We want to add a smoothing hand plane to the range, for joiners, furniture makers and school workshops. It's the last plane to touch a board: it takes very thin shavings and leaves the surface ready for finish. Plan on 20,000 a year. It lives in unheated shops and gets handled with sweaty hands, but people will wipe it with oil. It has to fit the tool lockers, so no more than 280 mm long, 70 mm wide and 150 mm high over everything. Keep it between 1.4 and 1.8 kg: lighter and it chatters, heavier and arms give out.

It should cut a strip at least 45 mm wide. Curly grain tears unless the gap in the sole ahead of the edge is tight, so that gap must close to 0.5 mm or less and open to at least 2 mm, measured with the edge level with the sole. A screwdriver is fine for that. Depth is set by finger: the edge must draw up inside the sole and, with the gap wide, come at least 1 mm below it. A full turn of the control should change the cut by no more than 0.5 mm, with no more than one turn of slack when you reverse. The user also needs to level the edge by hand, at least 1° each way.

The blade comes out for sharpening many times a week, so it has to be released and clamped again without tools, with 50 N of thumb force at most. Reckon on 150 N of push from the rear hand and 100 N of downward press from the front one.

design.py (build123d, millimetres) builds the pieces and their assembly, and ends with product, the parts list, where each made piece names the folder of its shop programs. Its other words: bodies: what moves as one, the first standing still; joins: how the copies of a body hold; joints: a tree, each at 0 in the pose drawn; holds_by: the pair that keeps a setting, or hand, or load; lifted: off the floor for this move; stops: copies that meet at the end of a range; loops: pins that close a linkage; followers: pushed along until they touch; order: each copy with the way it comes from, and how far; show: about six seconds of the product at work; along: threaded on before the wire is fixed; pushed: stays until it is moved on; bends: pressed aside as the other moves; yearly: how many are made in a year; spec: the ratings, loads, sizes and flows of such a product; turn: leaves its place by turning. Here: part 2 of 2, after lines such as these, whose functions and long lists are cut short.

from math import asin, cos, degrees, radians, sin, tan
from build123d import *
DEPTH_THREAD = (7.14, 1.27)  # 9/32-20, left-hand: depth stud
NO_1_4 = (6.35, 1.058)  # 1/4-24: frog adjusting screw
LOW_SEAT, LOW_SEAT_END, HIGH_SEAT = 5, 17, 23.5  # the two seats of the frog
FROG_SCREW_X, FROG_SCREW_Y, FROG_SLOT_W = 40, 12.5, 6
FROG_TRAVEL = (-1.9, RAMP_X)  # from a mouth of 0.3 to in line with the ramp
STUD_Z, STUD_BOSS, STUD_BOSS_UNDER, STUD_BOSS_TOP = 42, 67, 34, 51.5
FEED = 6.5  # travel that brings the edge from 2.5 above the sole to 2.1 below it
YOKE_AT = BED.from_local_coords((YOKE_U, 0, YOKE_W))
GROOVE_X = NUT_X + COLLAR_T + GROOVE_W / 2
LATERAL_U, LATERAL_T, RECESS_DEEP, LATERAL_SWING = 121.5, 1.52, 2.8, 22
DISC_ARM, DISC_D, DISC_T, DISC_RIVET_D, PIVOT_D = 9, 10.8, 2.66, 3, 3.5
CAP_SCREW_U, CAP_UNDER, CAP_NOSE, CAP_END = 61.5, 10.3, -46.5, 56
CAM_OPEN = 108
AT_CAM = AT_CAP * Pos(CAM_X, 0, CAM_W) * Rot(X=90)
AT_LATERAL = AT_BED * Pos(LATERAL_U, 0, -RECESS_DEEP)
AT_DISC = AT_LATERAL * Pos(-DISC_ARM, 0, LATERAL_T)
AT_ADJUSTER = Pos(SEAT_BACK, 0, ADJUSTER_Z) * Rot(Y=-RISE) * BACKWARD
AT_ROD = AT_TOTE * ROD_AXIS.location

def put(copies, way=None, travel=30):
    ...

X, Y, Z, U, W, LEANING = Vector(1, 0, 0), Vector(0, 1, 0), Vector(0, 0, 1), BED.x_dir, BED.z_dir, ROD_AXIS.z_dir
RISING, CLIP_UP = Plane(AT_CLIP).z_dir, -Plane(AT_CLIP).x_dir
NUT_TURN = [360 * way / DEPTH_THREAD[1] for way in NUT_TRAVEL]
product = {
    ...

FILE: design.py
    "joints": [
        # Mouth and frog move only while the two frog screws under the blade are slack
        {"name": "mouth", "type": "screw", "on": "body", "moves": "adjuster", "at": AT_ADJUSTER.position, "axis": RISING, "pitch": NO_1_4[1],
         "range": [360 * way / NO_1_4[1] for way in FROG_TRAVEL]},
        {"name": "frog", "type": "slide", "on": "body", "moves": "frog", "at": (FROG_SCREW_X, 0, HIGH_SEAT), "axis": X,
         "range": FROG_TRAVEL, "holds_by": ["Washer-1", "Frog-1"]},
        {"name": "depth", "type": "screw", "on": "frog", "moves": "nut", "at": (GROOVE_X, 0, STUD_Z), "axis": -X, "pitch": -DEPTH_THREAD[1],
         "range": NUT_TURN, "lifted": True},  # the plane is taken off the bench to set its edge below the sole
        {"name": "yoke", "type": "hinge", "on": "frog", "moves": "yoke", "at": YOKE_AT, "axis": Y, "range": [-35, 2]},
        {"name": "lateral", "type": "hinge", "on": "frog", "moves": "lever", "at": AT_LATERAL.position, "axis": W,
         "range": [-LATERAL_SWING, LATERAL_SWING], "holds_by": ["Pivot rivet-1", "Lateral lever-1"]},
        {"name": "disc", "type": "hinge", "on": "lever", "moves": "disc", "at": AT_DISC.position, "axis": W},
        # The blade has no pivot: it slips on the frog, and swings about the nose of the cap
        {"name": "blade", "type": "turn-slide", "on": "frog", "moves": "blade", "at": U * (CAP_SCREW_U + CAP_NOSE), "axis": U, "about": W,
         "range": {"slide": [-FEED, 0.5], "turn": [-2, 2]}, "holds_by": ["Lever cap-1", "Chipbreaker-1"]},
        {"name": "cam", "type": "hinge", "on": "frog", "moves": "cam", "at": AT_CAM.position, "axis": -Y, "range": [0, CAM_OPEN],
         "holds_by": ["Leaf spring-1", "Cam lever-1"]},
    ],
    "followers": [
        {"joint": "frog", "between": ["Frog clip-1", "Adjusting screw-1"], "pushed": True},
        {"joint": "yoke", "between": ["Right yoke half-1", "Depth nut-1"], "pushed": True},
        {"joint": "blade.slide", "between": ["Chipbreaker-1", "Right yoke half-1"], "pushed": True},
    ],
    "loops": [{"between": ["blade", "disc"], "at": U * (LATERAL_U - DISC_ARM), "axis": W, "type": "slot", "along": U}],
    "stops": [
        {"joint": "depth", "at": NUT_TURN[0], "between": ["Depth nut-1", "Frog-1"]},
        {"joint": "depth", "at": NUT_TURN[1], "between": ["Chipbreaker screw-1", "Frog-1"]},
        *[{"joint": "lateral", "at": end, "between": ["Lateral lever-1", "Frog-1"]} for end in (-LATERAL_SWING, LATERAL_SWING)],
        *[{"joint": "frog", "at": end, "between": ["Frog-1", "Frog screw-1"]} for end in FROG_TRAVEL],
        {"joint": "cam", "at": CAM_OPEN, "between": ["Cam lever-1", "Lever cap-1"]},
    ],
    "bends": [["Leaf spring-1", "Cam lever-1"]],

    "order": [
        {"group": "lever", "steps": [put("Lateral lever-1"), put("Thumb tab-1", -W), put("Lateral disc-1", W), put("Disc rivet-1", W)]},
        {"group": "yoke", "steps": [put("Right yoke half-1"), put("Left yoke half-1", -Y)]},
        # The stud is screwed through the nut and on into the frog, and is tightened by its slot to 2.5 Nm
        {"group": "frog", "steps": [put("Frog-1"), put("@lever", W), put("Pivot rivet-1", W), put("Frog clip-1", RISING),
                                    put("Clip screw-1", RISING), put("@yoke", -W), put("Yoke pin-1", Y), put("Depth nut-1", -Z, 60),
                                    put("Depth stud-1", X, 45)]},
        {"group": "blade", "steps": [put("Iron-1"), put("Chipbreaker-1", W), put("Chipbreaker screw-1", -W)]},
        {"group": "cap", "steps": [put("Lever cap-1"), put("Cam lever-1", W), put("Cam pin-1", -Y), put("Leaf spring-1", -W),
                                   put("Spring rivet-1", -W)]},
        # The tote is set on its boss and nib first; its rod and nut then go in together, like a bolt
        {"group": "bolt", "steps": [put("Tote rod-1"), put("Barrel nut-2", LEANING)]},
        put("Body-1"), put("Adjusting screw-1", RISING),
        put("Knob rod-1", Z), put("Knob-1", Z, 65), put("Barrel nut-1", Z),
        put("Tote-1", Z), put("@bolt", LEANING, 110),
        put("@frog", CLIP_UP, 60), put("Washer-1, Washer-2", Z), put("Frog screw-1, Frog screw-2", Z, 45), put("Cap screw-1", W),
        {"put": ["@blade"], "path": [W * 22, U * 60]},
        {"put": ["@cap"], "path": [U * 2.5 + Y * 1.7, U * 3 + Y * 0.6, U * 5.8 - Y * 2.3, W * 30]},  # with its cam open
    ],
    "spec": {
        "size": [247, 61, 134], "grams": 1600,
        "work": [{"drive": "depth", "by": "finger", "out": "blade.slide", "travel": FEED, "newtons": 250},
                 {"drive": "lateral", "by": "finger", "out": "blade.turn", "travel": 1.4}],
        "loads": [{"on": "Tote-1", "newtons": 150, "way": -X, "at": (AT_ROD * Pos(Z=65)).position}, {"on": "Knob-1", "newtons": 100, "way": -Z},
                  {"joint": "cam", "newtons": 70}, {"joint": "lateral", "newtons": 70}, {"joint": "depth", "newton_metres": 1}],
    },
    "show": [
        {"move": {"cam": CAM_OPEN}, "seconds": 1}, {"move": {"cam": 0}, "seconds": 0.8}, {"move": {"depth": 2250}, "seconds": 2},
        {"move": {"lateral": LATERAL_SWING}, "seconds": 0.6}, {"move": {"lateral": -LATERAL_SWING}, "seconds": 1},
        {"move": {"lateral": 0}, "seconds": 0.6},
    ],
}
